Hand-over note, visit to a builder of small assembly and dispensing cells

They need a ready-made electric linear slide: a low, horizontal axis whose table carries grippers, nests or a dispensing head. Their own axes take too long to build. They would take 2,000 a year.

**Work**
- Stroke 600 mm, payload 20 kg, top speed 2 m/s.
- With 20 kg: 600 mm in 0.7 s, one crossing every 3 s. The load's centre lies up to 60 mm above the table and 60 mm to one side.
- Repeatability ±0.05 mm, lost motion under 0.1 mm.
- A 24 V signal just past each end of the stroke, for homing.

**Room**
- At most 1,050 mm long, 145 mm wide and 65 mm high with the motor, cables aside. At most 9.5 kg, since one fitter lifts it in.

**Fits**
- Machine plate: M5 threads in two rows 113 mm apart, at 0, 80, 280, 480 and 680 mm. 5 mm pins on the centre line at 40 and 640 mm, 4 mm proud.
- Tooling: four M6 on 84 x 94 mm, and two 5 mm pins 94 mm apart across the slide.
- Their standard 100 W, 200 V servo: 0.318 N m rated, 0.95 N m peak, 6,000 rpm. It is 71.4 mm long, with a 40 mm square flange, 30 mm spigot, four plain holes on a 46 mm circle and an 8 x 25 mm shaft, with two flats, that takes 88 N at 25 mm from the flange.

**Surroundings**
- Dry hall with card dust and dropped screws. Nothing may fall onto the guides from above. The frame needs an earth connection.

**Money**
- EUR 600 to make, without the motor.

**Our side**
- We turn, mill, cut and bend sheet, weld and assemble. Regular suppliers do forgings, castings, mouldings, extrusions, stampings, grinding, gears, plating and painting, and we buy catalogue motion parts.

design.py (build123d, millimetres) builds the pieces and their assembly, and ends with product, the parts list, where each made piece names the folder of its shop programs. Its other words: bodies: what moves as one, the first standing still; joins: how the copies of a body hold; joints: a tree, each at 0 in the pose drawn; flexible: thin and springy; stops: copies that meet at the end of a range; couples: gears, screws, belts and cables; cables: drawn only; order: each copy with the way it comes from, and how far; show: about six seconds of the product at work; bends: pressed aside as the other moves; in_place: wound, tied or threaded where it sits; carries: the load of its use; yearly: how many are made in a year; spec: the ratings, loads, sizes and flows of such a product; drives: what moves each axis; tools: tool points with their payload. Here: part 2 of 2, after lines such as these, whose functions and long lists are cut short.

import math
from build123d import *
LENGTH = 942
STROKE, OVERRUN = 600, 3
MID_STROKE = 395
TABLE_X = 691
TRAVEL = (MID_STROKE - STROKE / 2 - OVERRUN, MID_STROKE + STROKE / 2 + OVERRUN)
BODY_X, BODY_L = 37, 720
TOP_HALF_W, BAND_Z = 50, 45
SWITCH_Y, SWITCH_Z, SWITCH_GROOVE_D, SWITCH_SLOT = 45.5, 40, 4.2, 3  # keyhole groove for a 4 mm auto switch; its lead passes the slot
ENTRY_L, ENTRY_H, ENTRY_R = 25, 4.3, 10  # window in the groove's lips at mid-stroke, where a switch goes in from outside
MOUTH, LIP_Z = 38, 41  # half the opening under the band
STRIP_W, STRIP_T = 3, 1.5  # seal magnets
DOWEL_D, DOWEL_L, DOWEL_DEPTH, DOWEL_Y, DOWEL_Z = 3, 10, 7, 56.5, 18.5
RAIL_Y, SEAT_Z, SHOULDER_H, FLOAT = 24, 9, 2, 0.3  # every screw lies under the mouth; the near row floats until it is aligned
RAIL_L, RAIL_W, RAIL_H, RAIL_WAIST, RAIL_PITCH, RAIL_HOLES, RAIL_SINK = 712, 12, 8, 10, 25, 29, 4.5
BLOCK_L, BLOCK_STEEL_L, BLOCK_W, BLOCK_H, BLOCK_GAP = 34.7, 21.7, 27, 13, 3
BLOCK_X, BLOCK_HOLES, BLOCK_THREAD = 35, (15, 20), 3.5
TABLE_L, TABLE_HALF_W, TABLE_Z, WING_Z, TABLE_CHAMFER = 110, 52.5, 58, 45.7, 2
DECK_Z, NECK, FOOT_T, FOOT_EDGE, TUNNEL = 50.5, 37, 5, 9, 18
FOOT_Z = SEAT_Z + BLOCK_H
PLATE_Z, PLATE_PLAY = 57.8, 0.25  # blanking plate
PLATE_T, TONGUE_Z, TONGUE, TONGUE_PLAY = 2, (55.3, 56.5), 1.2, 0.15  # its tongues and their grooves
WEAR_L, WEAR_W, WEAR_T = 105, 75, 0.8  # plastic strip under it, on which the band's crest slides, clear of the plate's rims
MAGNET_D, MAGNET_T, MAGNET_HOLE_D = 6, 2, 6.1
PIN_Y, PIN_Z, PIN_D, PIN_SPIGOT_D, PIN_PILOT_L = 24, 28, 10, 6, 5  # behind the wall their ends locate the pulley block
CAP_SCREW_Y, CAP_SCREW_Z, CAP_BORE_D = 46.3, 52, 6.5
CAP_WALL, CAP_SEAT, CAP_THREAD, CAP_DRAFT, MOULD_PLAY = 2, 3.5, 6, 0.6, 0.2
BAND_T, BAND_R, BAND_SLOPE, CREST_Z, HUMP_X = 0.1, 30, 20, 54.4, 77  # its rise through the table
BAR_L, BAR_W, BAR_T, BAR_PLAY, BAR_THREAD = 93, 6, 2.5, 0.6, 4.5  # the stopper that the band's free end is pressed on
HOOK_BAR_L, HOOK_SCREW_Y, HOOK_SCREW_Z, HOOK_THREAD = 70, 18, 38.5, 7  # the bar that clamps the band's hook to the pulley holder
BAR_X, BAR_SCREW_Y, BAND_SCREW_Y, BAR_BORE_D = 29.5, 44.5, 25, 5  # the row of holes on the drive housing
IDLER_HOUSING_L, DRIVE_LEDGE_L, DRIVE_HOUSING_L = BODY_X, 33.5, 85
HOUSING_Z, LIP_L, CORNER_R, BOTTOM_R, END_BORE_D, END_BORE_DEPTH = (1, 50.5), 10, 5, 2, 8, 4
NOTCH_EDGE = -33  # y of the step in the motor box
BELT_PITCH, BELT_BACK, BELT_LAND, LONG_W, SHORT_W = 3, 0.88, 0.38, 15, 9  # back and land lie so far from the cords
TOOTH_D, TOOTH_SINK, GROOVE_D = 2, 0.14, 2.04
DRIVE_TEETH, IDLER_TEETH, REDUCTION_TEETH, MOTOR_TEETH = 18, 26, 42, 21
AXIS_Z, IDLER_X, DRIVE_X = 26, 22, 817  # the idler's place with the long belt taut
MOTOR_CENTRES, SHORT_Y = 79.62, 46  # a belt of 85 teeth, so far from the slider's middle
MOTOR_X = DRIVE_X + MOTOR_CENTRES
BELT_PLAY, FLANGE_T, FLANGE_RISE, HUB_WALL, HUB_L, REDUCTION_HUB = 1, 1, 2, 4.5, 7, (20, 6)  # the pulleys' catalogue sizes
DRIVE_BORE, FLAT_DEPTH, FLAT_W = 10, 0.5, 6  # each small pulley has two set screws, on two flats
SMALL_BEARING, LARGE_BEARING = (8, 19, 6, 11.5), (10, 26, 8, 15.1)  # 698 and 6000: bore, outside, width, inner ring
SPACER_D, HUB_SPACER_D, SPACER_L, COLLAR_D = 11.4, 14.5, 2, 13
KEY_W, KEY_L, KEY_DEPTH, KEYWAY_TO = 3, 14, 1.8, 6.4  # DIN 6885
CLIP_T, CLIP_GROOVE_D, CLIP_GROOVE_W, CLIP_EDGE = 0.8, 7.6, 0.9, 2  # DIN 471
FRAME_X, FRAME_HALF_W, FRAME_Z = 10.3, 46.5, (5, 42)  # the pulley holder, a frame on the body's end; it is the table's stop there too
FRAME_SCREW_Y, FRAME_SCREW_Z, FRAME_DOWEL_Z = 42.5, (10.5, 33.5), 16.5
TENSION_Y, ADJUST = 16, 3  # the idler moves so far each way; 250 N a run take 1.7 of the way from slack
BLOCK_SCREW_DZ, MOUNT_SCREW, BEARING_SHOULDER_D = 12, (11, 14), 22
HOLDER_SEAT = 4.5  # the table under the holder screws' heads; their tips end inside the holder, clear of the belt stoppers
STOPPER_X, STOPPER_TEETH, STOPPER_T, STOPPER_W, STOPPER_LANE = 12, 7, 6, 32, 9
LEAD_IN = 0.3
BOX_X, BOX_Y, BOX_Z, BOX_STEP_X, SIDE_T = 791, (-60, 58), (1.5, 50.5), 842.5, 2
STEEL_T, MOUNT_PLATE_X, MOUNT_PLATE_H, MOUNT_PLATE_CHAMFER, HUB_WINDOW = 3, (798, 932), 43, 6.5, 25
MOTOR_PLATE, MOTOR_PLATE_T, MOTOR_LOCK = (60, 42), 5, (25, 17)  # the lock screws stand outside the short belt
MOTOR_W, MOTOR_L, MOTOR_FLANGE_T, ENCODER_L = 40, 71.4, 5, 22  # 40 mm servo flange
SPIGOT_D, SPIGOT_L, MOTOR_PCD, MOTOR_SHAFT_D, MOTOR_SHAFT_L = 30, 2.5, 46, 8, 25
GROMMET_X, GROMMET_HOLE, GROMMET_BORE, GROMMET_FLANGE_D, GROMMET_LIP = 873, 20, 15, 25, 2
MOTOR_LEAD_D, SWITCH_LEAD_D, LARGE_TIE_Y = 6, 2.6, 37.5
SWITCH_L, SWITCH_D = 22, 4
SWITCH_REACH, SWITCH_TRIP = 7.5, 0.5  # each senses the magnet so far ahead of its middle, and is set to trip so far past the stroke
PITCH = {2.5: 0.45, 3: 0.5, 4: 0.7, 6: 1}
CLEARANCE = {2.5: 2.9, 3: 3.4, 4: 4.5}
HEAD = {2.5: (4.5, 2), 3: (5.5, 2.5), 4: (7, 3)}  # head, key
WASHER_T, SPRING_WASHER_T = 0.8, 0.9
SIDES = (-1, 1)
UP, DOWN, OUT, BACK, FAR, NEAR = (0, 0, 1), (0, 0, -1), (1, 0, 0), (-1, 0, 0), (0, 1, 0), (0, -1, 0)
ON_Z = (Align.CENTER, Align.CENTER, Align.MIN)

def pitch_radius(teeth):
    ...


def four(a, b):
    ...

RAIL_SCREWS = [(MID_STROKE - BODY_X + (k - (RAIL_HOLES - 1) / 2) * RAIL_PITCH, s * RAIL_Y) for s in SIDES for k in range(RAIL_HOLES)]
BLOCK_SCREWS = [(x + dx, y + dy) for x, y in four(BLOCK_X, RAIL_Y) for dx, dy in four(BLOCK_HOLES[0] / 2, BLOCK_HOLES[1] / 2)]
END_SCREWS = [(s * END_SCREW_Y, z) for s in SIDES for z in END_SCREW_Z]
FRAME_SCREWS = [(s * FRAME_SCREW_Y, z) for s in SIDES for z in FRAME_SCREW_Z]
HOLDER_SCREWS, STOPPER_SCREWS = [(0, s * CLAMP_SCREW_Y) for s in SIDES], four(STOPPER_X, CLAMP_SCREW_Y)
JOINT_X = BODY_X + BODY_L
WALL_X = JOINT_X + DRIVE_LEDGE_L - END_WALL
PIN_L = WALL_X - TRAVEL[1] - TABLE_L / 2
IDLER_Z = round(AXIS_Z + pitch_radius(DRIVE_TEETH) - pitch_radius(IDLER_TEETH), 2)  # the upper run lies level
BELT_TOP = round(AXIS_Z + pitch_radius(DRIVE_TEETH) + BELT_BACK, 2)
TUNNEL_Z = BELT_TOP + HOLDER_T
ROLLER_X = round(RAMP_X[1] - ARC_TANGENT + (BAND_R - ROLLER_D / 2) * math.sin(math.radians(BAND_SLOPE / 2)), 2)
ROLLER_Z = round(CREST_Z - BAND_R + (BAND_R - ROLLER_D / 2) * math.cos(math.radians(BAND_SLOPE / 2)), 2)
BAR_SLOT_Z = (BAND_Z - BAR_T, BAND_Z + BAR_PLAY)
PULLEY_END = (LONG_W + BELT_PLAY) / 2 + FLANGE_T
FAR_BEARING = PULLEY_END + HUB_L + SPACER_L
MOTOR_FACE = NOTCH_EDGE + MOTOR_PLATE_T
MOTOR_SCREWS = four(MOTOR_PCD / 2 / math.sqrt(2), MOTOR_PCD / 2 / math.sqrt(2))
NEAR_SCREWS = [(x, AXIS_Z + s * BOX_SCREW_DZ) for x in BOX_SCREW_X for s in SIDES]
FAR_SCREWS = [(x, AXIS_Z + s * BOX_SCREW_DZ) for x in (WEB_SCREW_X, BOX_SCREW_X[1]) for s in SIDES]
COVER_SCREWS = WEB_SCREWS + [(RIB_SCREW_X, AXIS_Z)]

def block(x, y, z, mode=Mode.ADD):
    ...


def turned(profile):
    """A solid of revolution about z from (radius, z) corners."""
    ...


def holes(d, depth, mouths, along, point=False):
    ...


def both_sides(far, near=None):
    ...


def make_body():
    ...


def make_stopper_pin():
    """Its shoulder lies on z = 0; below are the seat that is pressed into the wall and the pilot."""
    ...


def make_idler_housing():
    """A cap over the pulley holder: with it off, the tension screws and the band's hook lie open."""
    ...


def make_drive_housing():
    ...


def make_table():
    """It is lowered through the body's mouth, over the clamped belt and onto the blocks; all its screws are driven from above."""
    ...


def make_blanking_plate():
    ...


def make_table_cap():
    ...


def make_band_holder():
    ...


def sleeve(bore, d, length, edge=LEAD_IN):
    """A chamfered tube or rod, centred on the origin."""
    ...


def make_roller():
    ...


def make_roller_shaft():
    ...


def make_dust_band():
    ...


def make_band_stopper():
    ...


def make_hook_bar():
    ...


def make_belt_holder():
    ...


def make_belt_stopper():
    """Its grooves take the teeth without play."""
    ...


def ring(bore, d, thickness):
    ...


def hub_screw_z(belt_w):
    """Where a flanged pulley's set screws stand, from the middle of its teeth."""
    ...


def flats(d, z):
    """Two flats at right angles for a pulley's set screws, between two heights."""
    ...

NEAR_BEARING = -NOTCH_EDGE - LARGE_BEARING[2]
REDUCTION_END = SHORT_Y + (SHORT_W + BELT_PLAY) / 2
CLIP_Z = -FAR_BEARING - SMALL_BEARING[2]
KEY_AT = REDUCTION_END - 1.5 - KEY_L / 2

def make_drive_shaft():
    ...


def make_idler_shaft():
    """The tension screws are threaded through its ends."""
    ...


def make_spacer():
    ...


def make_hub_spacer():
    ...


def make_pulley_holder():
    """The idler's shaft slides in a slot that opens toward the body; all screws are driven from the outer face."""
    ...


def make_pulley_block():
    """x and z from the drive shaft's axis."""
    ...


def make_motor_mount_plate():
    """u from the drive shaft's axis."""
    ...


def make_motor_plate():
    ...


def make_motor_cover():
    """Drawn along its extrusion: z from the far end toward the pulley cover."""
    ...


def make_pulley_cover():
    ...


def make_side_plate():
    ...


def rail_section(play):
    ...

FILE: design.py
def make_guide_rail():
    with BuildPart() as rail:
        extrude(rail_section(0), amount=RAIL_L / 2, both=True)
        with Locations((0, 0, RAIL_H)):
            with GridLocations(RAIL_PITCH, 1, RAIL_HOLES, 1):
                CounterBoreHole(3.5 / 2, 6 / 2, RAIL_SINK)
    return rail.part


def make_guide_block():
    with BuildPart() as part:
        block((-BLOCK_STEEL_L / 2, BLOCK_STEEL_L / 2), (-BLOCK_W / 2, BLOCK_W / 2), (BLOCK_GAP, BLOCK_H))
        chamfer(part.edges().filter_by(Axis.X).group_by(Axis.Z)[-1], LEAD_IN)
        block((-BLOCK_L / 2, BLOCK_L / 2), (0.4 - BLOCK_W / 2, BLOCK_W / 2 - 0.4), (BLOCK_GAP, BLOCK_H - 0.5))  # ball returns and end seals
        extrude(rail_section(0.05), amount=BLOCK_L / 2, both=True, mode=Mode.SUBTRACT)
        holes(3, BLOCK_THREAD, [(x, y, BLOCK_H) for x, y in four(BLOCK_HOLES[0] / 2, BLOCK_HOLES[1] / 2)], DOWN)
    return part.part


def make_seal_magnet():
    with BuildPart() as strip:
        block((0, BODY_L), (-STRIP_W / 2, STRIP_W / 2), (-STRIP_T, 0))
    return strip.part


def make_wear_strip():
    with BuildPart() as strip:
        block((-WEAR_L / 2, WEAR_L / 2), (-WEAR_W / 2, WEAR_W / 2), (-WEAR_T, 0))
    return strip.part


def toothed_pulley(teeth, belt_w, bore, flanged=True):
    """A catalogue 3GT pulley without its hub: the teeth are centred on z = 0, and a groove faces +x."""
    r, half = pitch_radius(teeth) - BELT_LAND, (belt_w + BELT_PLAY) / 2
    with BuildPart() as pulley:
        with BuildSketch():
            Circle(r)
            with PolarLocations(r - TOOTH_SINK, teeth):
                Circle(GROOVE_D / 2, mode=Mode.SUBTRACT)
            Circle(bore / 2, mode=Mode.SUBTRACT)
        extrude(amount=half, both=True)
        if flanged:
            with Locations((0, 0, half), (0, 0, -half - FLANGE_T)):
                add(ring(bore, round(2 * (r + FLANGE_RISE)), FLANGE_T))
    return pulley.part


def set_screw_pulley(teeth, belt_w, bore):
    z = hub_screw_z(belt_w)
    with BuildPart() as pulley:
        add(toothed_pulley(teeth, belt_w, bore))
        with Locations((0, 0, z - HUB_L / 2)):
            add(ring(bore, bore + 2 * HUB_WALL, HUB_L))
        for way in (OUT, FAR):
            holes(4, bore + HUB_WALL, [(0, 0, z)], way)
    return pulley.part


def make_drive_pulley():
    return set_screw_pulley(DRIVE_TEETH, LONG_W, DRIVE_BORE)


def make_motor_pulley():
    return set_screw_pulley(MOTOR_TEETH, SHORT_W, MOTOR_SHAFT_D)


def make_idler_pulley():
    with BuildPart() as pulley:
        add(toothed_pulley(IDLER_TEETH, LONG_W, SMALL_BEARING[1] - 3))
        for z, way in ((PULLEY_END, DOWN), (-PULLEY_END, UP)):
            holes(SMALL_BEARING[1] - 0.01, SMALL_BEARING[2], [(0, 0, z)], way)  # M7, for an outer ring that turns
    return pulley.part


def make_reduction_pulley():
    bore, half = LARGE_BEARING[0], (SHORT_W + BELT_PLAY) / 2
    with BuildPart() as pulley:
        add(toothed_pulley(REDUCTION_TEETH, SHORT_W, bore, flanged=False))
        with Locations((0, 0, -half - REDUCTION_HUB[1])):
            add(ring(bore, *REDUCTION_HUB))
        block((0, KEYWAY_TO), (-KEY_W / 2, KEY_W / 2), (-half - REDUCTION_HUB[1], half), Mode.SUBTRACT)
    return pulley.part


def belt_run(n1, n2, centres):
    """Lean and length of a belt's straight runs."""
    lean = math.asin((pitch_radius(n1) - pitch_radius(n2)) / centres)
    return lean, centres * math.cos(lean)


def toothed_belt(width, n1, n2, centres, phase):
    """A belt round a pulley of n1 teeth at the origin and one of n2 at x = centres; a tooth's middle lies phase along its upper run."""
    r1, r2 = pitch_radius(n1), pitch_radius(n2)
    a, run = belt_run(n1, n2, centres)
    wrap = r2 * (math.pi - 2 * a)
    count = round((2 * run + wrap + r1 * (math.pi + 2 * a)) / BELT_PITCH)

    def point(s, h, u=0.0):
        """s along the cords, then h outward and u onward."""
        if s < run:
            x, r, t, u = 0, r1, math.pi / 2 - a, u + s
        elif s < run + wrap:
            x, r, t = centres, r2, math.pi / 2 - a - (s - run) / r2
        elif s < 2 * run + wrap:
            x, r, t, u = centres, r2, a - math.pi / 2, u + s - run - wrap
        else:
            x, r, t = 0, r1, a - math.pi / 2 - (s - 2 * run - wrap) / r1
        return x + (r + h) * math.cos(t) + u * math.sin(t), (r + h) * math.sin(t) - u * math.cos(t)

    root, tip = math.sqrt((TOOTH_D / 2) ** 2 - TOOTH_SINK**2), -BELT_LAND - TOOTH_SINK - TOOTH_D / 2
    teeth = [[point(phase + k * BELT_PITCH, h, u) for h, u in ((-BELT_LAND, -root), (tip, 0), (-BELT_LAND, root))] for k in range(count)]
    inside = Wire([edge for tooth, following in zip(teeth, teeth[1:] + teeth[:1])
                   for edge in (Edge.make_three_point_arc(*tooth), Edge.make_line(tooth[-1], following[0]))])
    top1, top2 = point(0, BELT_BACK), point(run, BELT_BACK)
    with BuildPart() as part:
        with BuildLine() as outside:
            Line(top1, top2)
            ThreePointArc(top2, (centres + r2 + BELT_BACK, 0), (top2[0], -top2[1]))
            Line((top2[0], -top2[1]), (top1[0], -top1[1]))
            ThreePointArc((top1[0], -top1[1]), (-r1 - BELT_BACK, 0), top1)
        extrude(Pos(0, 0, -width / 2) * Face(outside.wire(), [inside]), amount=width, dir=UP)
    return part.part


def mesh(teeth, phase, lean=0.0):
    """The turn that lays a pulley's first groove on a tooth that lies phase beyond the end of its belt's upper run."""
    return 90 - math.degrees(lean + phase % BELT_PITCH / pitch_radius(teeth))


LONG_CENTRES = math.hypot(DRIVE_X - IDLER_X, AXIS_Z - IDLER_Z)
LONG_LEAN, SHORT_LEAN, SHORT_RUN = belt_run(IDLER_TEETH, DRIVE_TEETH, LONG_CENTRES)[0], *belt_run(REDUCTION_TEETH, MOTOR_TEETH, MOTOR_CENTRES)
LONG_PHASE = (TABLE_X - IDLER_X) % BELT_PITCH
IDLER_TURN, DRIVE_TURN = mesh(IDLER_TEETH, LONG_PHASE), mesh(DRIVE_TEETH, TABLE_X - DRIVE_X)
SHORT_PHASE = (math.radians(90 - DRIVE_TURN) - SHORT_LEAN) * pitch_radius(REDUCTION_TEETH) % BELT_PITCH
MOTOR_TURN = mesh(MOTOR_TEETH, SHORT_PHASE - SHORT_RUN, SHORT_LEAN)


def make_long_belt():
    # Cut from the roll: its two ends meet between the belt stoppers, and are drawn joined
    return toothed_belt(LONG_W, IDLER_TEETH, DRIVE_TEETH, LONG_CENTRES, LONG_PHASE)


def make_short_belt():
    return toothed_belt(SHORT_W, REDUCTION_TEETH, MOTOR_TEETH, MOTOR_CENTRES, SHORT_PHASE)


OUTLET_X, OUTLET_L, OUTLET_W = -(MOTOR_W + MOTOR_LEAD_D) / 2, 12, 8
OUTLETS = ((-4, -30), (4, -60))  # power and encoder lead: height from the axis, distance from the flange
ENCODER_W, MOTOR_CORNER = MOTOR_W - 1, 8


def make_motor_case():
    """The flange's face lies on z = 0 and the shaft points to +z."""
    with BuildPart() as case:
        with BuildSketch():
            RectangleRounded(MOTOR_W, MOTOR_W, 3)
        extrude(amount=-MOTOR_FLANGE_T)
        with BuildSketch(Plane.XY.offset(-MOTOR_FLANGE_T)) as stator:
            Rectangle(MOTOR_W, MOTOR_W)
            with Locations(four(MOTOR_W / 2, MOTOR_W / 2)):
                RectangleRounded(2 * MOTOR_CORNER, 2 * MOTOR_CORNER, 4, mode=Mode.SUBTRACT)  # room for the screws and the key
        extrude(amount=MOTOR_FLANGE_T + ENCODER_L - MOTOR_L)
        with BuildSketch(Plane.XY.offset(ENCODER_L - MOTOR_L)):
            add(stator.sketch)
            RectangleRounded(ENCODER_W, ENCODER_W, 3, mode=Mode.INTERSECT)
        extrude(amount=-ENCODER_L)
        Cylinder(SPIGOT_D / 2, SPIGOT_L, align=ON_Z)
        for y, z in OUTLETS:
            block((OUTLET_X - OUTLET_W / 2, 0), (y - OUTLET_W / 2, y + OUTLET_W / 2), (z, z + OUTLET_L))
        holes(CLEARANCE[4], MOTOR_FLANGE_T, [(x, y, 0) for x, y in MOTOR_SCREWS], DOWN)
        holes(MOTOR_SHAFT_D + 0.06, MOTOR_L - ENCODER_L, [(0, 0, SPIGOT_L)], DOWN)
    return case.part


def make_motor_shaft():
    r, tail = MOTOR_SHAFT_D / 2, SPIGOT_L + ENCODER_L - MOTOR_L + 0.1
    with BuildPart() as shaft:
        add(turned([(0, tail), (r - 0.005, tail), (r - 0.005, MOTOR_SHAFT_L - LEAD_IN), (r - LEAD_IN, MOTOR_SHAFT_L), (0, MOTOR_SHAFT_L)]))
        flats(MOTOR_SHAFT_D, (SPIGOT_L + 2, MOTOR_SHAFT_L))
    return shaft.part


def make_inner_ring(bearing):
    return ring(bearing[0], bearing[3], bearing[2])


def make_outer_ring(bearing):
    with BuildPart() as part:
        with Locations((0, 0, bearing[2] / 2)):
            add(sleeve(bearing[3] + 0.1, bearing[1], bearing[2]))
    return part.part


def make_circlip():
    inner, lug, width, gap = CLIP_GROOVE_D / 2, 3.2, 2.4, 1.8
    with BuildPart() as clip:
        with BuildSketch():
            with Locations((0, 0.3)):
                Circle(inner + 1.2)
            with Locations([(s * (gap + width) / 2, -0.6 * inner) for s in SIDES]):
                Rectangle(width, inner + lug, align=(Align.CENTER, Align.MAX))
            Circle(inner + lug, mode=Mode.INTERSECT)
            Circle(inner, mode=Mode.SUBTRACT)
            Rectangle(gap, 2 * (inner + lug), align=(Align.CENTER, Align.MAX), mode=Mode.SUBTRACT)
            with Locations([(s * (gap + width) / 2, -5.4) for s in SIDES]):
                Circle(0.6, mode=Mode.SUBTRACT)
        extrude(amount=CLIP_T)
    return clip.part


def make_key():
    with BuildPart() as key:
        with BuildSketch():
            SlotOverall(KEY_L, KEY_W)
        extrude(amount=KEY_W)
        chamfer(key.faces().sort_by(Axis.Z)[0].edges() + key.faces().sort_by(Axis.Z)[-1].edges(), 0.2)
    return key.part


def shank(d, length):
    return [(0, -length), (d * 0.38, -length), (d / 2, d * 0.12 - length), (d / 2, 0)]


def socket(key, top, depth):
    with BuildSketch(Plane.XY.offset(top)) as hexagon:
        RegularPolygon(key / 2, 6, major_radius=False)
    extrude(hexagon.sketch, amount=-depth, mode=Mode.SUBTRACT)


def make_cap_screw(d, length):
    r = HEAD[d][0] / 2
    with BuildPart() as screw:
        add(turned([*shank(d, length), (r, 0), (r, 0.9 * d), (0.9 * r, d), (0, d)]))
        socket(HEAD[d][1], d, 0.55 * d)
    return screw.part


def make_set_screw(d, length):
    with BuildPart() as screw:
        add(turned([*shank(d, length), (0, 0)]))
        socket(d / 2, 0, 0.39 * length)
    return screw.part


def make_pan_screw(length):
    with BuildPart() as screw:
        add(turned([*shank(3, length), (2.8, 0), (2.8, 2.4), (0, 2.4)]))
        fillet(screw.edges().filter_by(GeomType.CIRCLE).sort_by(Axis.Z)[-1], 1.3)
        block((-1.5, 1.5), (-0.35, 0.35), (1, 2.4), Mode.SUBTRACT)
        block((-0.35, 0.35), (-1.5, 1.5), (1, 2.4), Mode.SUBTRACT)
    return screw.part


def make_dowel():
    with BuildPart() as dowel:
        with Locations((0, 0, DOWEL_L / 2)):
            add(sleeve(0, DOWEL_D, DOWEL_L))
    return dowel.part


def make_sensor_magnet():
    with BuildPart() as magnet:
        with Locations((0, 0, MAGNET_T / 2)):
            add(sleeve(0, MAGNET_D, MAGNET_T, 0.2))
    return magnet.part


def make_spring_washer():
    """DIN 127 B for M4, pressed flat."""
    with BuildPart() as washer:
        add(ring(4.1, 7.6, SPRING_WASHER_T))
        block((0, 4), (-0.2, 0.2), (0, SPRING_WASHER_T), Mode.SUBTRACT)
    return washer.part


def make_cable_tie(corners, leads, strap, head):
    """Drawn tight round a case's corners and leads of (u, v, diameter); strap: width, thickness; head: length, width, height."""
    with BuildSketch() as bundle:
        Polygon(*corners, align=None)
        for u, v, d in leads:
            with Locations((u, v)):
                Circle(d / 2)
        make_hull(bundle.edges())
    outside = bundle.sketch.bounding_box().max.X
    with BuildPart() as tie:
        with BuildSketch():
            add(bundle.sketch)
            offset(amount=strap[1])
            add(bundle.sketch, mode=Mode.SUBTRACT)
        extrude(amount=strap[0] / 2, both=True)
        block((outside, outside + head[2]), (-head[0] / 2, head[0] / 2), (-head[1] / 2, head[1] / 2))
    return tie.part


TIED_X = MOTOR_X - (ENCODER_W + MOTOR_LEAD_D) / 2  # the motor's leads, where the tie holds them against its encoder
MOTOR_LEADS = [(TIED_X - MOTOR_X, v, MOTOR_LEAD_D) for v, _ in OUTLETS]


def make_large_tie():
    side, corner = ENCODER_W / 2, MOTOR_W / 2 - MOTOR_CORNER
    return make_cable_tie(both_sides([(corner, -side), (side, -corner), (side, corner), (corner, side)]), MOTOR_LEADS, (4.8, 1.3), (8, 7.9, 5.6))


def make_grommet():
    bore, hole, r, lip, panel = GROMMET_BORE / 2, GROMMET_HOLE / 2, GROMMET_FLANGE_D / 2, GROMMET_LIP, SIDE_T
    with BuildPart() as grommet:
        add(turned([(bore, lip), (r, lip), (r, 0), (hole, 0), (hole, -panel), (r, -panel), (r, -panel - lip), (bore, -panel - lip)]))
        fillet(grommet.edges().filter_by(GeomType.CIRCLE).group_by(SortBy.RADIUS)[-1], 0.4 * lip)
        fillet(grommet.edges().filter_by(GeomType.CIRCLE).filter_by(lambda e: abs(e.radius - bore) < 0.01), 0.2 * lip)
    return grommet.part


SWITCH_SCREW_X = 3 - SWITCH_L / 2


def make_limit_switch():
    """Along x, with its rib toward +y and its lead at the +x end."""
    with BuildPart() as switch:
        Cylinder(SWITCH_D / 2, SWITCH_L, rotation=(0, 90, 0))
        block((SWITCH_SCREW_X + 3, SWITCH_L / 2), (0, 3.5), (0.1 - SWITCH_SLOT / 2, SWITCH_SLOT / 2 - 0.1))
        holes(2.5, SWITCH_D, [(SWITCH_SCREW_X, SWITCH_D / 2, 0)], NEAR)
    return switch.part


PLUG_L, CELL = 22, 4.2


def make_plug(across, high):
    """A keyed plug that lies on the floor, its lead at x = 0."""
    w, h = across * CELL + 1.4, high * CELL + 1.4
    with BuildPart() as plug:
        block((0, PLUG_L), (-w / 2, w / 2), (0, h))
        block((PLUG_L / 3, PLUG_L), (-1.5, 1.5), (h, h + 1.2))  # key and latch
        with BuildSketch(Plane.YZ.offset(PLUG_L)):
            with Locations((0, h / 2)):
                with GridLocations(CELL, CELL, across, high):
                    Rectangle(CELL - 1, CELL - 1)
        extrude(amount=-PLUG_L / 3, mode=Mode.SUBTRACT)
    return plug.part


# ---- Placing
def at(x, y, z, facing=UP):
    return Location(Plane((x, y, z), z_dir=facing))


def across(x, distance, turn=0.0, z=AXIS_Z):
    """On an axis across the slider, so far from its middle toward the pulley cover."""
    return Location((x, -distance, z), (90, 0, turn))


def on_idler(distance, turn=0.0):
    return across(IDLER_X, distance, turn, IDLER_Z)


def copies(name, first, last=None):
    return [f"{name}-{k}" for k in (range(first, last + 1) if last else range(1, first + 1))]


SWITCH_X = [MID_STROKE + s * (STROKE / 2 + SWITCH_TRIP + SWITCH_REACH) for s in SIDES]
SWITCHES = [Location((x, SWITCH_Y, SWITCH_Z), (0, turn, 0)) for x, turn in zip(SWITCH_X, (0, 180))]  # in the far groove, leads toward its window
PLUG_X, POWER_PLUG_Y, ENCODER_PLUG_Y, SWITCH_PLUG_DX, SWITCH_PLUG_Y = LENGTH - PLUG_L, 93, 79, 25, 72

if __name__ == "__main__":
    rail, guide_block, seal_magnet, stopper_pin, dowel = make_guide_rail(), make_guide_block(), make_seal_magnet(), make_stopper_pin(), make_dowel()
    cap, band_holder, roller, roller_shaft = make_table_cap(), make_band_holder(), make_roller(), make_roller_shaft()
    belt_stopper, spacer = make_belt_stopper(), make_spacer()
    washer, spring_washer, pan_screw = ring(4.3, 9, WASHER_T), make_spring_washer(), make_pan_screw(8)
    small_inner, small_outer = make_inner_ring(SMALL_BEARING), make_outer_ring(SMALL_BEARING)
    sensor_magnet, switch, switch_plug = make_sensor_magnet(), make_limit_switch(), make_plug(3, 1)
    screw = {size: make_cap_screw(*size) for size in ((2.5, 6), (3, 8), (3, 10), (4, 8), (4, 10), (4, 12), (4, 20), (4, 35), (4, 40), (4, 45))}
    set_screw = {size: make_set_screw(*size) for size in ((2.5, 3), (3, 5), (4, 5))}
    table_ends = [Location((TABLE_X + s * TABLE_L / 2, 0, 0), (0, 0, 90 - s * 90)) for s in SIDES]
    small_bearings = [on_idler(-PULLEY_END), on_idler(PULLEY_END - SMALL_BEARING[2]), across(DRIVE_X, CLIP_Z)]
    hub_screws = [across(x, y + hub_screw_z(width), turn + quarter) * at(bore / 2 - FLAT_DEPTH + 5, 0, 0, OUT)
                  for x, y, width, bore, turn in ((DRIVE_X, 0, LONG_W, DRIVE_BORE, DRIVE_TURN), (MOTOR_X, SHORT_Y, SHORT_W, MOTOR_SHAFT_D, MOTOR_TURN))
                  for quarter in (0, 90)]
    plate_face, hook_face = NOTCH_EDGE - STEEL_T, FRAME_X - BAND_T - BAR_T

    assembly = Compound(children=[
        Location((BODY_X, 0, 0)) * make_body(),  # Body-1
        *[Location((MID_STROKE, s * RAIL_Y, SEAT_Z)) * rail for s in SIDES],  # Guide rail
        *[at(BODY_X + x, y, SEAT_Z + RAIL_H - RAIL_SINK) * screw[3, 10] for x, y in RAIL_SCREWS],  # Rail screw
        *[Location((BODY_X, s * (MOUTH + STRIP_W / 2), BAND_Z)) * seal_magnet for s in SIDES],  # Seal magnet
        *[place * switch for place in SWITCHES],  # Limit switch
        *[place * at(SWITCH_SCREW_X, 3 + 0.2 - SWITCH_GROOVE_D / 2, 0, FAR) * set_screw[2.5, 3] for place in SWITCHES],  # Switch screw
        *[at(x - DOWEL_L / 2, s * DOWEL_Y, DOWEL_Z, OUT) * dowel for x in (BODY_X, JOINT_X) for s in SIDES],  # Dowel
        *[at(BODY_X - DOWEL_L / 2, s * FRAME_SCREW_Y, FRAME_DOWEL_Z, OUT) * dowel for s in SIDES],  # Dowel

        Location((TABLE_X, 0, 0)) * make_table(),  # Table-1
        *[Location((TABLE_X + x, y, SEAT_Z)) * guide_block for x, y in four(BLOCK_X, RAIL_Y)],  # Guide block
        *[at(TABLE_X + x, y, FOOT_Z + FOOT_T) * screw[3, 8] for x, y in sorted(BLOCK_SCREWS, key=lambda p: -p[1])],  # Block screw
        *[at(TABLE_X, s * (NECK - MAGNET_T), SWITCH_Z, (0, s, 0)) * sensor_magnet for s in SIDES],  # Sensor magnet
        Location((TABLE_X, 0, BELT_TOP)) * make_belt_holder(),  # Belt holder-1
        *[at(TABLE_X + x, y, TUNNEL_Z + HOLDER_SEAT) * screw[4, 8] for x, y in HOLDER_SCREWS],  # Holder screw
        *[Location((TABLE_X + s * STOPPER_X, 0, BELT_TOP)) * belt_stopper for s in SIDES],  # Belt stopper
        *[at(TABLE_X + x, y, TUNNEL_Z) * screw[3, 10] for x, y in STOPPER_SCREWS],  # Stopper screw
        *[at(TABLE_X + s * ROLLER_X, 0, ROLLER_Z, NEAR) * roller for s in SIDES],  # Roller
        *[at(TABLE_X + s * ROLLER_X, 0, ROLLER_Z, NEAR) * roller_shaft for s in SIDES],  # Roller shaft
        Location((TABLE_X, 0, PLATE_Z - PLATE_T)) * make_wear_strip(),  # Wear strip-1
        Location((TABLE_X, 0, 0)) * make_blanking_plate(),  # Blanking plate-1
        *[place * cap for place in table_ends],  # Table cap
        *[place * band_holder for place in table_ends],  # Band holder
        *[place * at(CAP_SEAT, s * CAP_SCREW_Y, CAP_SCREW_Z, OUT) * screw[3, 8] for place in table_ends for s in SIDES],  # Cap screw

        Location((0, 0, 0)) * make_dust_band(),  # Dust band-1
        Location((hook_face, 0, HOOK_SCREW_Z), (0, 90, 0)) * make_hook_bar(),  # Hook bar-1
        Location((JOINT_X + BAR_X, 0, BAR_SLOT_Z[0])) * make_band_stopper(),  # Band stopper-1
        *[at(hook_face, s * HOOK_SCREW_Y, HOOK_SCREW_Z, BACK) * screw[3, 8] for s in SIDES],  # Band hook screw
        *[at(JOINT_X + BAR_X, s * BAR_SCREW_Y, BAND_Z) * screw[2.5, 6] for s in SIDES],  # Band stopper screw
        *[at(JOINT_X + BAR_X, s * BAND_SCREW_Y, BAND_Z + BAND_T + 5) * set_screw[3, 5] for s in SIDES],  # Band set screw

        Location((BODY_X, 0, 0), (0, 0, 180)) * make_idler_housing(),  # Idler housing-1
        *[at(END_BORE_DEPTH, y, z, BACK) * screw[4, 45] for y, z in END_SCREWS],  # Idler housing screw
        Location((0, 0, 0)) * make_pulley_holder(),  # Pulley holder-1
        *[at(FRAME_X, y, z, BACK) * screw[4, 35] for y, z in FRAME_SCREWS],  # Pulley holder screw
        *[at(FRAME_X, s * TENSION_Y, IDLER_Z, BACK) * washer for s in SIDES],  # Washer
        *[at(FRAME_X - WASHER_T, s * TENSION_Y, IDLER_Z, BACK) * screw[4, 20] for s in SIDES],  # Tension screw
        on_idler(0) * make_idler_shaft(),  # Idler shaft-1
        on_idler(0, IDLER_TURN) * make_idler_pulley(),  # Idler pulley-1
        *[place * small_inner for place in small_bearings],  # Small bearing inner ring
        *[place * small_outer for place in small_bearings],  # Small bearing outer ring
        *[place * spacer for place in (on_idler(-PULLEY_END - SPACER_L), on_idler(PULLEY_END), across(DRIVE_X, -FAR_BEARING))],  # Spacer
        on_idler(0, math.degrees(LONG_LEAN)) * make_long_belt(),  # Long belt-1

        Location((JOINT_X, 0, 0)) * make_drive_housing(),  # Drive housing-1
        *[at(JOINT_X + DRIVE_LEDGE_L - END_BORE_DEPTH, y, z, OUT) * screw[4, 40] for y, z in END_SCREWS],  # Drive housing screw
        *[at(WALL_X, s * PIN_Y, PIN_Z, BACK) * stopper_pin for s in SIDES],  # Stopper pin
        Location((DRIVE_X, 0, AXIS_Z)) * make_pulley_block(),  # Pulley block-1
        *[at(WALL_X, y, AXIS_Z + dz, BACK) * screw[4, 12] for y, dz in four(PIN_Y, BLOCK_SCREW_DZ)],  # Pulley block screw
        across(DRIVE_X, 0, DRIVE_TURN) * make_drive_shaft(),  # Drive shaft-1
        across(DRIVE_X, 0, DRIVE_TURN) * make_drive_pulley(),  # Drive pulley-1
        *[place * set_screw[4, 5] for place in hub_screws],  # Pulley set screw
        across(DRIVE_X, CLIP_Z - CLIP_T) * make_circlip(),  # Circlip-1
        across(DRIVE_X, NEAR_BEARING) * make_inner_ring(LARGE_BEARING),  # Large bearing inner ring-1
        across(DRIVE_X, NEAR_BEARING) * make_outer_ring(LARGE_BEARING),  # Large bearing outer ring-1
        across(DRIVE_X, -NOTCH_EDGE) * make_hub_spacer(),  # Hub spacer-1
        across(DRIVE_X, KEY_AT, DRIVE_TURN) * Location((LARGE_BEARING[0] / 2 - KEY_DEPTH, 0, 0), (0, 90, 0)) * make_key(),  # Key-1
        across(DRIVE_X, SHORT_Y, DRIVE_TURN) * make_reduction_pulley(),  # Reduction pulley-1
        across(DRIVE_X, REDUCTION_END) * ring(4.3, 12, 1),  # Shaft washer-1
        across(DRIVE_X, REDUCTION_END + 1) * screw[4, 10],  # Shaft screw-1
        across(DRIVE_X, SHORT_Y) * make_short_belt(),  # Short belt-1

        across(BOX_X, -BOX_Y[1]) * make_motor_cover(),  # Motor cover-1
        across(DRIVE_X, -NOTCH_EDGE) * make_motor_mount_plate(),  # Motor mount plate-1
        *[at(DRIVE_X + dx, plate_face, AXIS_Z + dz, NEAR) * screw[4, 10] for dx, dz in four(*MOUNT_SCREW)],  # Mount screw
        *[at(x, plate_face, z, NEAR) * screw[3, 10] for x, z in COVER_SCREWS],  # Motor cover screw
        across(MOTOR_X, -MOTOR_FACE) * make_motor_plate(),  # Motor plate-1
        *[at(MOTOR_X + dx, plate_face, AXIS_Z + dz, NEAR) * washer for dx, dz in four(*MOTOR_LOCK)],  # Washer
        *[at(MOTOR_X + dx, plate_face - WASHER_T, AXIS_Z + dz, NEAR) * screw[4, 8] for dx, dz in four(*MOTOR_LOCK)],  # Motor lock screw
        across(MOTOR_X, -MOTOR_FACE) * make_motor_case(),  # Motor case-1
        across(MOTOR_X, -MOTOR_FACE, MOTOR_TURN) * make_motor_shaft(),  # Motor shaft-1
        *[at(MOTOR_X + dx, MOTOR_FACE + MOTOR_FLANGE_T, AXIS_Z + dz, FAR) * spring_washer for dx, dz in MOTOR_SCREWS],  # Spring washer
        *[at(MOTOR_X + dx, MOTOR_FACE + MOTOR_FLANGE_T + SPRING_WASHER_T, AXIS_Z + dz, FAR) * screw[4, 10] for dx, dz in MOTOR_SCREWS],  # Motor screw
        across(MOTOR_X, -LARGE_TIE_Y) * make_large_tie(),  # Large cable tie-1
        across(MOTOR_X, SHORT_Y, MOTOR_TURN) * make_motor_pulley(),  # Motor pulley-1
        across(BOX_X, -BOX_Y[0]) * make_pulley_cover(),  # Pulley cover-1
        across(BOX_X, -BOX_Y[1] - SIDE_T) * make_side_plate(),  # Side plate-1
        *[at(x, BOX_Y[0] - SIDE_T, z, NEAR) * pan_screw for x, z in NEAR_SCREWS],  # Plate screw
        *[at(x, BOX_Y[1] + SIDE_T, z, FAR) * pan_screw for x, z in FAR_SCREWS],  # Plate screw
        at(GROMMET_X, BOX_Y[1] + SIDE_T, AXIS_Z, FAR) * make_grommet(),  # Grommet-1
        Location((PLUG_X, POWER_PLUG_Y, 0)) * make_plug(2, 2),  # Power plug-1
        Location((PLUG_X, ENCODER_PLUG_Y, 0)) * make_plug(3, 3),  # Encoder plug-1
        *[Location((MID_STROKE + s * SWITCH_PLUG_DX, SWITCH_PLUG_Y, 0), (0, 0, 90 - s * 90)) * switch_plug for s in SIDES],  # Switch plug
    ])

def made(name, material, finish, **more):
    return {name: {"folder": name.lower().replace(" ", "_"), "material": material, "finish": finish, **more}}


def thread(d, start, end):
    return {"male": False, "d": d, "pitch": PITCH[d], "from": list(start), "to": list(end)}


def put(names, way, travel):
    return {"put": names if isinstance(names, list) else [names], "from": list(way), "travel": travel}


def group(name, first, *steps):
    return {"group": name, "steps": [{"put": [first]}, *steps]}


def radial(turn):
    return (math.cos(math.radians(turn)), 0, math.sin(math.radians(turn)))


def lead(d, finish, *points):
    return {"d": d, "finish": finish, "through": [["frame", list(point), list(way)] for point, way in points]}


def motor_lead(outlet, *outside):
    """From the motor's outlet through the tie and the grommet."""
    z = AXIS_Z + outlet[0]
    return lead(MOTOR_LEAD_D, "black rubber", ((MOTOR_X + OUTLET_X, MOTOR_FACE - outlet[1], z), FAR),
                *[((TIED_X, y, z), FAR) for y in (LARGE_TIE_Y, BOX_Y[1] + SIDE_T)], *outside)


def switch_lead(side, x):
    """Along the body's groove, out by its window and over the ledge."""
    inward, leaves = (-side, 0, 0), MID_STROKE + side * SWITCH_D
    return lead(SWITCH_LEAD_D, "grey rubber", *[((u, SWITCH_Y, SWITCH_Z), inward) for u in (x - side * SWITCH_L / 2, leaves + side * ENTRY_R)],
                ((leaves, SWITCH_Y + ENTRY_R, SWITCH_Z), FAR), ((leaves, SWITCH_PLUG_Y, 24), DOWN),
                ((MID_STROKE + side * SWITCH_PLUG_DX, SWITCH_PLUG_Y, 2.8), (side, 0, 0)))


def pulley(teeth, belt_w, kind, grams, **more):
    return {"bought": f"timing pulley 3GT, {teeth} teeth, {belt_w} mm belt, {kind}", "material": "aluminium 6061", "finish": "aluminium", "grams": grams, **more}


def hub_threads(belt_w, bore):
    z, r = hub_screw_z(belt_w), bore / 2
    return [thread(4, (r + HUB_WALL, 0, z), (r, 0, z)), thread(4, (0, r + HUB_WALL, z), (0, r, z))]


def bearing(size, k):
    return [f"{size} bearing inner ring-{k}", f"{size} bearing outer ring-{k}"]


EXTRUDED, MACHINED, STAINLESS = "aluminium 6063-T6", "aluminium 6061-T6", "stainless steel 303"
SILVER, GREY, RESIN = "aluminium", "#77777a paint", "#cfcfcf plastic"
GUIDE = f"profile rail and carriage miniature 12, standard, {RAIL_L} long, two carriages, 2.84 kN"
MOTOR = "AC servo motor 100 W 200 V 1.1 A, 40 mm flange, 0.318 N m, 6000 rpm, with 17-bit encoder"
MM_A_TURN = DRIVE_TEETH * BELT_PITCH
RATED_THRUST, PEAK_THRUST = 74, 221  # 0.318 N m rated and 0.95 N m peak at 27 mm a motor turn, before losses

product = {
    "name": "Belt-driven twin-guide electric slider, 600 mm stroke",
    "yearly": 2000,
    "pieces": {
        **made("Body", EXTRUDED, SILVER),
        **made("Idler housing", "aluminium A380", GREY),
        **made("Drive housing", "aluminium A380", GREY),
        **made("Stopper pin", STAINLESS, "stainless steel"),
        **made("Table", EXTRUDED, SILVER),
        **made("Blanking plate", EXTRUDED, SILVER),
        **made("Table cap", "acetal (POM)", RESIN),
        **made("Band holder", "acetal (POM)", "#77777a plastic"),
        **made("Roller", "acetal (POM)", "white plastic"),
        **made("Roller shaft", STAINLESS, "stainless steel"),
        **made("Dust band", "stainless spring steel 301", "stainless steel", flexible=True),  # hard-rolled, and so magnetic
        **made("Band stopper", "stainless steel 304", "stainless steel"),
        **made("Hook bar", "stainless steel 304", "stainless steel"),
        **made("Belt holder", "mild steel S235", "zinc steel"),
        **made("Belt stopper", MACHINED, SILVER),
        **made("Pulley holder", MACHINED, SILVER),
        **made("Idler shaft", STAINLESS, "stainless steel"),
        **made("Spacer", MACHINED, SILVER),
        **made("Hub spacer", MACHINED, SILVER),
        **made("Pulley block", MACHINED, SILVER),
        **made("Drive shaft", STAINLESS, "stainless steel"),
        **made("Motor mount plate", "mild steel S235", "zinc steel"),
        **made("Motor plate", "mild steel S235", "zinc steel"),
        **made("Motor cover", EXTRUDED, SILVER),
        **made("Pulley cover", "aluminium 5052-H32", SILVER),
        **made("Side plate", "aluminium 5052-H32", SILVER),
        "Guide rail": {"bought": GUIDE, "material": "bearing steel", "finish": "ground steel", "grams": 463},
        "Guide block": {"bought": GUIDE, "material": "bearing steel", "finish": "ground steel", "grams": 34,
                        "threads": [thread(3, (x, y, BLOCK_H), (x, y, BLOCK_H - BLOCK_THREAD)) for x, y in four(BLOCK_HOLES[0] / 2, BLOCK_HOLES[1] / 2)]},
        "Motor case": {"bought": MOTOR, "material": "aluminium", "finish": "black paint", "grams": 470},
        "Motor shaft": {"bought": MOTOR, "material": "steel", "finish": "ground steel", "grams": 28},
        "Long belt": {"bought": "timing belt round-tooth 3 mm 3GT, 15 wide, steel cords, open, 1653 long", "material": "polyurethane rubber",
                      "finish": "black rubber", "grams": 70, "flexible": True},
        "Short belt": {"bought": "timing belt round-tooth 3 mm 3GT, 9 wide, glass cords, endless, 255 long, 85 teeth", "material": "rubber",
                       "finish": "black rubber", "grams": 5.8, "flexible": True},
        "Drive pulley": pulley(DRIVE_TEETH, LONG_W, "bore 10, flanged, hub with two M4", 9.1, threads=hub_threads(LONG_W, DRIVE_BORE)),
        "Idler pulley": pulley(IDLER_TEETH, LONG_W, "flanged idler, bored 19 for two bearings", 8.4),
        "Reduction pulley": pulley(REDUCTION_TEETH, SHORT_W, "bore 10, keyway, with hub, no flanges", 32),
        "Motor pulley": pulley(MOTOR_TEETH, SHORT_W, "bore 8, flanged, hub with two M4", 10.5, threads=hub_threads(SHORT_W, MOTOR_SHAFT_D)),
        "Small bearing inner ring": {"bought": "BEARING 698"},
        "Small bearing outer ring": {"bought": "BEARING 698"},
        "Large bearing inner ring": {"bought": "BEARING 6000"},
        "Large bearing outer ring": {"bought": "BEARING 6000"},
        "Circlip": {"bought": "shaft circlip DIN 471 8 x 0.8, groove 7.6 x 0.9", "material": "spring steel", "finish": "blackened spring steel", "grams": 0.235,
                    "flexible": True},
        "Key": {"bought": "parallel key DIN6885 A 3 x 3 x 14, steel C45", "material": "steel C45", "finish": "bright steel", "grams": 0.94},
        "Seal magnet": {"bought": "flexible ferrite magnet strip 3 x 1.5, self-adhesive, 720 long", "material": "ferrite", "finish": "#2c2826 plastic",
                        "grams": 12},
        "Wear strip": {"bought": f"UHMW-PE wear tape {WEAR_W} x {WEAR_T}, self-adhesive, {WEAR_L} long", "material": "UHMW-PE",
                       "finish": "white plastic", "grams": 5.9},
        "Sensor magnet": {"bought": "MAGNET 6x2"},
        "Limit switch": {"bought": "solid-state magnetic auto switch for a 4 mm groove, 24 V 40 mA, three-wire lead", "material": "PBT",
                         "finish": "black plastic", "grams": 0.7,
                         "threads": [thread(2.5, (SWITCH_SCREW_X, SWITCH_D / 2, 0), (SWITCH_SCREW_X, -SWITCH_D / 2, 0))]},
        "Grommet": {"bought": "rubber grommet for a 20 mm hole, 20 x 15, 2 mm panel", "material": "rubber NBR", "finish": "black rubber", "grams": 1.99,
                    "flexible": True},
        "Large cable tie": {"bought": "cable tie 4.8 x 200, nylon, 220 N", "material": "pa66", "finish": "natural white nylon", "grams": 1.45,
                            "flexible": True},
        "Power plug": {"bought": "keyed cable plug, 4 pins at 4.2 pitch, 600 V 9 A", "material": "PA66", "finish": "white plastic", "grams": 3},
        "Encoder plug": {"bought": "keyed cable plug, 9 pins at 4.2 pitch, 600 V 6 A", "material": "PA66", "finish": "white plastic", "grams": 5},
        "Switch plug": {"bought": "keyed cable plug, 3 pins at 4.2 pitch, 600 V 9 A", "material": "PA66", "finish": "white plastic", "grams": 2},
        "Dowel": {"bought": "ISO2338 3x10"},
        "Washer": {"bought": "ISO7089 M4"},
        "Spring washer": {"bought": "spring lock washer M4, DIN 127 B, 4.1 x 7.6 x 0.9", "material": "zinc steel", "finish": "zinc steel", "grams": 0.186},
        "Shaft washer": {"bought": "large or penny washer ISO7093 M4, 12 x 1, zinc steel", "material": "steel", "finish": "zinc steel", "grams": 0.8},
        "Plate screw": {"bought": "ISO7045 M3x8"},
        "Switch screw": {"bought": "ISO4026 M2.5x3"},
        "Band set screw": {"bought": "ISO4026 M3x5"},
        "Pulley set screw": {"bought": "ISO4026 M4x5"},
        # Every screw but those of the covers and the switches goes in with medium-strength thread locker
        **{f"{use} screw": {"bought": f"ISO4762 {size}"} for use, size in {
            "Rail": "M3x10", "Block": "M3x8", "Holder": "M4x8", "Stopper": "M3x10", "Cap": "M3x8", "Band hook": "M3x8", "Band stopper": "M2.5x6",
            "Idler housing": "M4x45", "Tension": "M4x20", "Pulley holder": "M4x35", "Drive housing": "M4x40", "Pulley block": "M4x12", "Shaft": "M4x10",
            "Mount": "M4x10", "Motor cover": "M3x10", "Motor lock": "M4x8", "Motor": "M4x10"}.items()},
    },
    "bodies": {
        "frame": ["Body-1"],
        "table": ["Table-1", "Belt holder-1", "Blanking plate-1", *copies("Guide block", 4), *copies("Block screw", 16), *copies("Sensor magnet", 2),
                  *copies("Holder screw", 2), *copies("Belt stopper", 2), *copies("Stopper screw", 4), *copies("Roller shaft", 2), *copies("Table cap", 2),
                  *copies("Band holder", 2), *copies("Cap screw", 4), "Wear strip-1"],
        "front roller": ["Roller-1"],
        "rear roller": ["Roller-2"],
        "idler": ["Idler pulley-1", *copies("Small bearing outer ring", 2)],
        "drive shaft": ["Drive shaft-1", "Drive pulley-1", *copies("Pulley set screw", 2), "Small bearing inner ring-3", "Large bearing inner ring-1", "Spacer-3",
                        "Circlip-1", "Hub spacer-1", "Key-1", "Reduction pulley-1", "Shaft washer-1", "Shaft screw-1"],
        "motor rotor": ["Motor shaft-1", "Motor pulley-1", *copies("Pulley set screw", 3, 4)],
    },
    "joins": [
        *[[name, "Body-1", "glue"] for name in copies("Seal magnet", 2)],
        *[[name, "Drive housing-1", "press"] for name in copies("Stopper pin", 2)],
        # Dowels are m6 in H7 holes and are tapped in with retaining compound; they are drawn at the nominal size
        *[[name, "Body-1", "press"] for name in copies("Dowel", 6)],
        *[[name, "Table-1", "glue"] for name in copies("Sensor magnet", 2)],
        ["Wear strip-1", "Blanking plate-1", "glue"],  # by the adhesive that the tape comes with, on its treated back
        ["Large cable tie-1", "Motor case-1", "tie"],
        *[[name, "Idler pulley-1", "press"] for name in copies("Small bearing outer ring", 2)],
        # Retaining compound fills the play under the drive pulley, which its set screws lock as well, and under the ring behind it
        *[[name, "Drive shaft-1", "glue"] for name in ("Drive pulley-1", "Small bearing inner ring-3")],
        # This seat is k5, drawn at the nominal size; the shaft screw clamps ring, spacer and reduction pulley to the collar
        ["Large bearing inner ring-1", "Drive shaft-1", "press"],
        ["Grommet-1", "Side plate-1", "snap"],
    ],
    "joints": [
        {"name": "table", "type": "slide", "on": "frame", "moves": "table", "at": [TABLE_X, 0, FOOT_Z], "axis": [1, 0, 0],
         "range": [x - TABLE_X for x in TRAVEL]},
        {"name": "drive shaft", "type": "hinge", "on": "frame", "moves": "drive shaft", "at": [DRIVE_X, 0, AXIS_Z], "axis": [0, 1, 0]},
        {"name": "idler", "type": "hinge", "on": "frame", "moves": "idler", "at": [IDLER_X, 0, IDLER_Z], "axis": [0, 1, 0]},
        {"name": "motor rotor", "type": "hinge", "on": "frame", "moves": "motor rotor", "at": [MOTOR_X, MOTOR_FACE, AXIS_Z], "axis": [0, 1, 0]},
        *[{"name": name, "type": "hinge", "on": "table", "moves": name, "at": [TABLE_X + s * ROLLER_X, 0, ROLLER_Z], "axis": [0, 1, 0]}
          for s, name in zip(SIDES, ("front roller", "rear roller"))],
    ],
    "stops": [{"joint": "table", "at": x - TABLE_X, "between": ["Table-1", stop]} for x, stop in zip(TRAVEL, ("Pulley holder-1", "Stopper pin-2"))],
    "couples": [
        {"follows": "drive shaft", "drive": "table", "ratio": 360 / MM_A_TURN, "between": ["Drive pulley-1", "Belt stopper-2"], "belt": "Long belt-1"},
        {"follows": "idler", "drive": "drive shaft", "ratio": DRIVE_TEETH / IDLER_TEETH, "between": ["Idler pulley-1", "Drive pulley-1"], "belt": "Long belt-1"},
        {"follows": "motor rotor", "drive": "drive shaft", "ratio": REDUCTION_TEETH / MOTOR_TEETH, "between": ["Motor pulley-1", "Reduction pulley-1"],
         "belt": "Short belt-1"},
        *[{"follows": name, "drive": "table", "between": [roller, "Dust band-1"], "friction": True}
          for name, roller in zip(("front roller", "rear roller"), copies("Roller", 2))],
    ],
    # The band needs no tension: the rollers lift it, the holders lay it down, and between the rollers it arches against the wear strip with about 4 N.
    "bends": [*[["Dust band-1", name] for name in ["Table-1", *copies("Roller", 2), *copies("Band holder", 2), *copies("Roller shaft", 2),
                                                   *copies("Table cap", 2), *copies("Holder screw", 2)]],
              *[["Long belt-1", name] for name in copies("Belt stopper", 2)]],
    "drives": [{"joint": "table", "by": ["Motor case-1", "Motor shaft-1"], "rated": RATED_THRUST, "peak": PEAK_THRUST, "speed": 2000, "brake": False}],
    "tools": [{"on": "Table-1", "at": [TABLE_X, 0, TABLE_Z], "payload_kg": 20}],
    "carries": [{"on": ["Table-1"], "newtons": 196}],
    # Supplies come from the separate servo driver. Its panel holds the circuit breaker, and the contactor and stop input that the emergency stop opens.
    # Motor: driver's three phases and earth, 200 V, 1.1 A rated and 3.3 A peak, by the 6 mm power lead and its 4-pin plug.
    # Earth: the power lead's fourth core for the motor, and the M4 terminal on the idler housing for the frame.
    # Encoder: driver's 5 V, 0.15 A and serial pair, by the 6 mm screened lead and its 9-pin plug.
    # Limit switches: 24 V DC, 40 mA each, to the driver's two overtravel inputs, by 2.6 mm leads and 3-pin plugs.
    # They serve homing and jogging, at 50 mm/s at most, from which the full load stops in 0.4 mm; the encoder's first index pulse then gives the origin.
    "cables": [
        motor_lead(OUTLETS[0], ((GROMMET_X + 22, POWER_PLUG_Y - 3, 9), (1, 0.25, -0.25)), ((PLUG_X, POWER_PLUG_Y, 4.9), OUT)),
        motor_lead(OUTLETS[1], ((GROMMET_X + 21, ENCODER_PLUG_Y, 19), (1, 0, -0.5)), ((PLUG_X, ENCODER_PLUG_Y, 7), OUT)),
        *[switch_lead(s, x) for s, x in zip(SIDES, SWITCH_X)],
    ],
    "order": [
        {"put": ["Body-1"]},
        put(copies("Seal magnet", 2), UP, 10),
        put(copies("Dowel", 2) + copies("Dowel", 5, 6), BACK, 15),
        put(copies("Dowel", 3, 4), OUT, 15),
        put(copies("Guide rail", 2), UP, 45),
        put(copies("Rail screw", RAIL_HOLES + 1, 2 * RAIL_HOLES), UP, 50),  # the far rail, pushed against its shoulder
        put(copies("Rail screw", RAIL_HOLES - 4, RAIL_HOLES), UP, 50),  # the near rail's motor end, set to it by gauge
        put(copies("Guide block", 2), OUT, 125),
        put(copies("Guide block", 3, 4), OUT, 55),
        group("idler", "Idler pulley-1", put(bearing("Small", 1), FAR, 15), put(bearing("Small", 2), NEAR, 15), put("Idler shaft-1", NEAR, 45),
              put("Spacer-1", FAR, 15), put("Spacer-2", NEAR, 15)),
        group("tensioner", "Pulley holder-1", put("@idler", OUT, 35), put(copies("Washer", 2), BACK, 10), put(copies("Tension screw", 2), BACK, 30)),
        put("@tensioner", BACK, 20),
        put(copies("Pulley holder screw", 4), BACK, 45),
        group("pulley block", "Pulley block-1",
              put("Drive pulley-1", UP, 40), put("Drive shaft-1", NEAR, 70), put(bearing("Large", 1), NEAR, 30), put("Spacer-3", FAR, 20),
              put(bearing("Small", 3), FAR, 20), put("Circlip-1", FAR, 15), put("Hub spacer-1", NEAR, 25), put("Key-1", radial(DRIVE_TURN), 25),
              put("Pulley set screw-1", radial(DRIVE_TURN), 25), put("Pulley set screw-2", radial(DRIVE_TURN + 90), 30)),
        group("drive end", "Drive housing-1",
              put(copies("Stopper pin", 2), BACK, 45), put("Band stopper-1", OUT, 65), put(copies("Band stopper screw", 2), UP, 15),
              put("@pulley block", OUT, 65), put(copies("Pulley block screw", 4), BACK, 45)),
        put("@drive end", OUT, 20),
        put(copies("Drive housing screw", 4), OUT, 105),
        # The belt goes round both pulleys with the idler let out, and its ends are laid in the stoppers and clamped in the open channel
        {"put": ["Long belt-1"], "in_place": "threaded"},
        put(copies("Belt stopper", 2), UP, 20),
        put("Belt holder-1", UP, 15),
        put(copies("Stopper screw", 4), UP, 20),
        group("rear cap", "Table cap-2", put("Band holder-2", BACK, 30)),
        group("table", "Table-1", put("Sensor magnet-1", NEAR, 25), put("Sensor magnet-2", FAR, 25), put("@rear cap", OUT, 10),
              put(copies("Cap screw", 3, 4), OUT, 40)),
        put("@table", UP, 35),
        put(copies("Block screw", 8), UP, 45),  # the far blocks, against the table's shoulder
        put(copies("Block screw", 9, 16), UP, 45),  # the near blocks, where their rail holds them
        put(copies("Rail screw", RAIL_HOLES - 5), UP, 50),  # the table is run along and lines up the near rail, screw by screw
        put(copies("Holder screw", 2), UP, 25),  # then the tension screws are drawn up, from the open end
        group("front roller", "Roller shaft-1", put("Roller-1", NEAR, 55)),
        put("@front roller", UP, 20),
        group("rear roller", "Roller shaft-2", put("Roller-2", NEAR, 55)),
        put("@rear roller", UP, 20),
        {"put": ["Dust band-1"], "in_place": "threaded"},
        put("Hook bar-1", BACK, 15),
        put(copies("Band hook screw", 2), BACK, 20),
        group("blanking plate", "Blanking plate-1", put("Wear strip-1", DOWN, 10)),
        put("@blanking plate", BACK, TABLE_L + 5),
        group("front cap", "Table cap-1", put("Band holder-1", OUT, 30)),
        put("@front cap", UP, 20),
        put(copies("Cap screw", 2), BACK, 40),
        put(copies("Band set screw", 2), UP, 15),  # once the table has run from end to end and settled the band
        put("Idler housing-1", BACK, 45),
        put(copies("Idler housing screw", 4), BACK, 55),
        put("Motor cover-1", NEAR, 130),
        put("Motor mount plate-1", NEAR, 35),
        put(copies("Mount screw", 4) + copies("Motor cover screw", 3), NEAR, 40),
        {"group": "motor", "steps": [{"put": ["Motor case-1", "Motor shaft-1"]}, put("Motor plate-1", NEAR, 30), put(copies("Spring washer", 4), FAR, 80),
                                     put(copies("Motor screw", 4), FAR, 80), put("Motor pulley-1", NEAR, 30), {"put": ["Large cable tie-1"], "in_place": "tied"},
                                     put("Pulley set screw-3", radial(MOTOR_TURN), 15), put("Pulley set screw-4", radial(MOTOR_TURN + 90), 15)]},
        put("@motor", FAR, 120),
        put(copies("Washer", 3, 6), NEAR, 30),
        put(copies("Motor lock screw", 4), NEAR, 35),
        put("Reduction pulley-1", NEAR, 35),
        put("Shaft washer-1", NEAR, 15),
        put("Shaft screw-1", NEAR, 25),
        {"put": ["Short belt-1"], "in_place": "wound"},  # an endless belt, slipped on from the side with the motor slid forward
        group("side plate", "Side plate-1", put("Grommet-1", FAR, 10)),
        put("@side plate", FAR, 20),
        put("Pulley cover-1", NEAR, 20),
        put(copies("Plate screw", 4), NEAR, 15),
        put(copies("Plate screw", 5, 8), FAR, 15),
        # The switches go into the finished slider by the window, with their leads and plugs on, and come out the same way
        *[step for k, x in enumerate(SWITCH_X, 1) for step in (group(f"switch {k}", f"Limit switch-{k}", put(f"Switch screw-{k}", FAR, 10)),
                                                               {"put": [f"@switch {k}"], "path": [[MID_STROKE - x, 0, 0], [0, 25, 0]]})],
        # The motor's leads come with it; their pins go into the plugs once they are through the grommet
        put(["Power plug-1", "Encoder plug-1", *copies("Switch plug", 2)], UP, 20),
    ],
    "show": [{"move": {"table": x - TABLE_X}, "seconds": seconds}
             for x, seconds in ((MID_STROKE - STROKE / 2, 1.6), (MID_STROKE, 1), (MID_STROKE - STROKE / 4, 0.8), (MID_STROKE + STROKE / 2, 1.6),
                                (TABLE_X, 0.6))],
    "spec": {"grams": 8400, "size": [LENGTH, None, TABLE_Z], "volts": 200, "watts": 100, "mates": [["Table-1", "M6"]],
             # Peak thrust on each stop, both runs of the long belt on the idler, and peak torque after the reduction
             "loads": [*[{"on": pin, "newtons": PEAK_THRUST, "way": [1, 0, 0], "at": [WALL_X - PIN_L, s * PIN_Y, PIN_Z]}
                         for s, pin in zip(SIDES, copies("Stopper pin", 2))],
                       {"on": "Pulley holder-1", "newtons": PEAK_THRUST, "way": [-1, 0, 0], "at": [BODY_X, RAIL_Y, BELT_TOP]},
                       {"on": "Idler shaft-1", "newtons": 500, "way": [1, 0, 0], "at": [IDLER_X, 0, IDLER_Z]},
                       {"joint": "drive shaft", "newton_metres": 0.95 * REDUCTION_TEETH / MOTOR_TEETH}]},
}
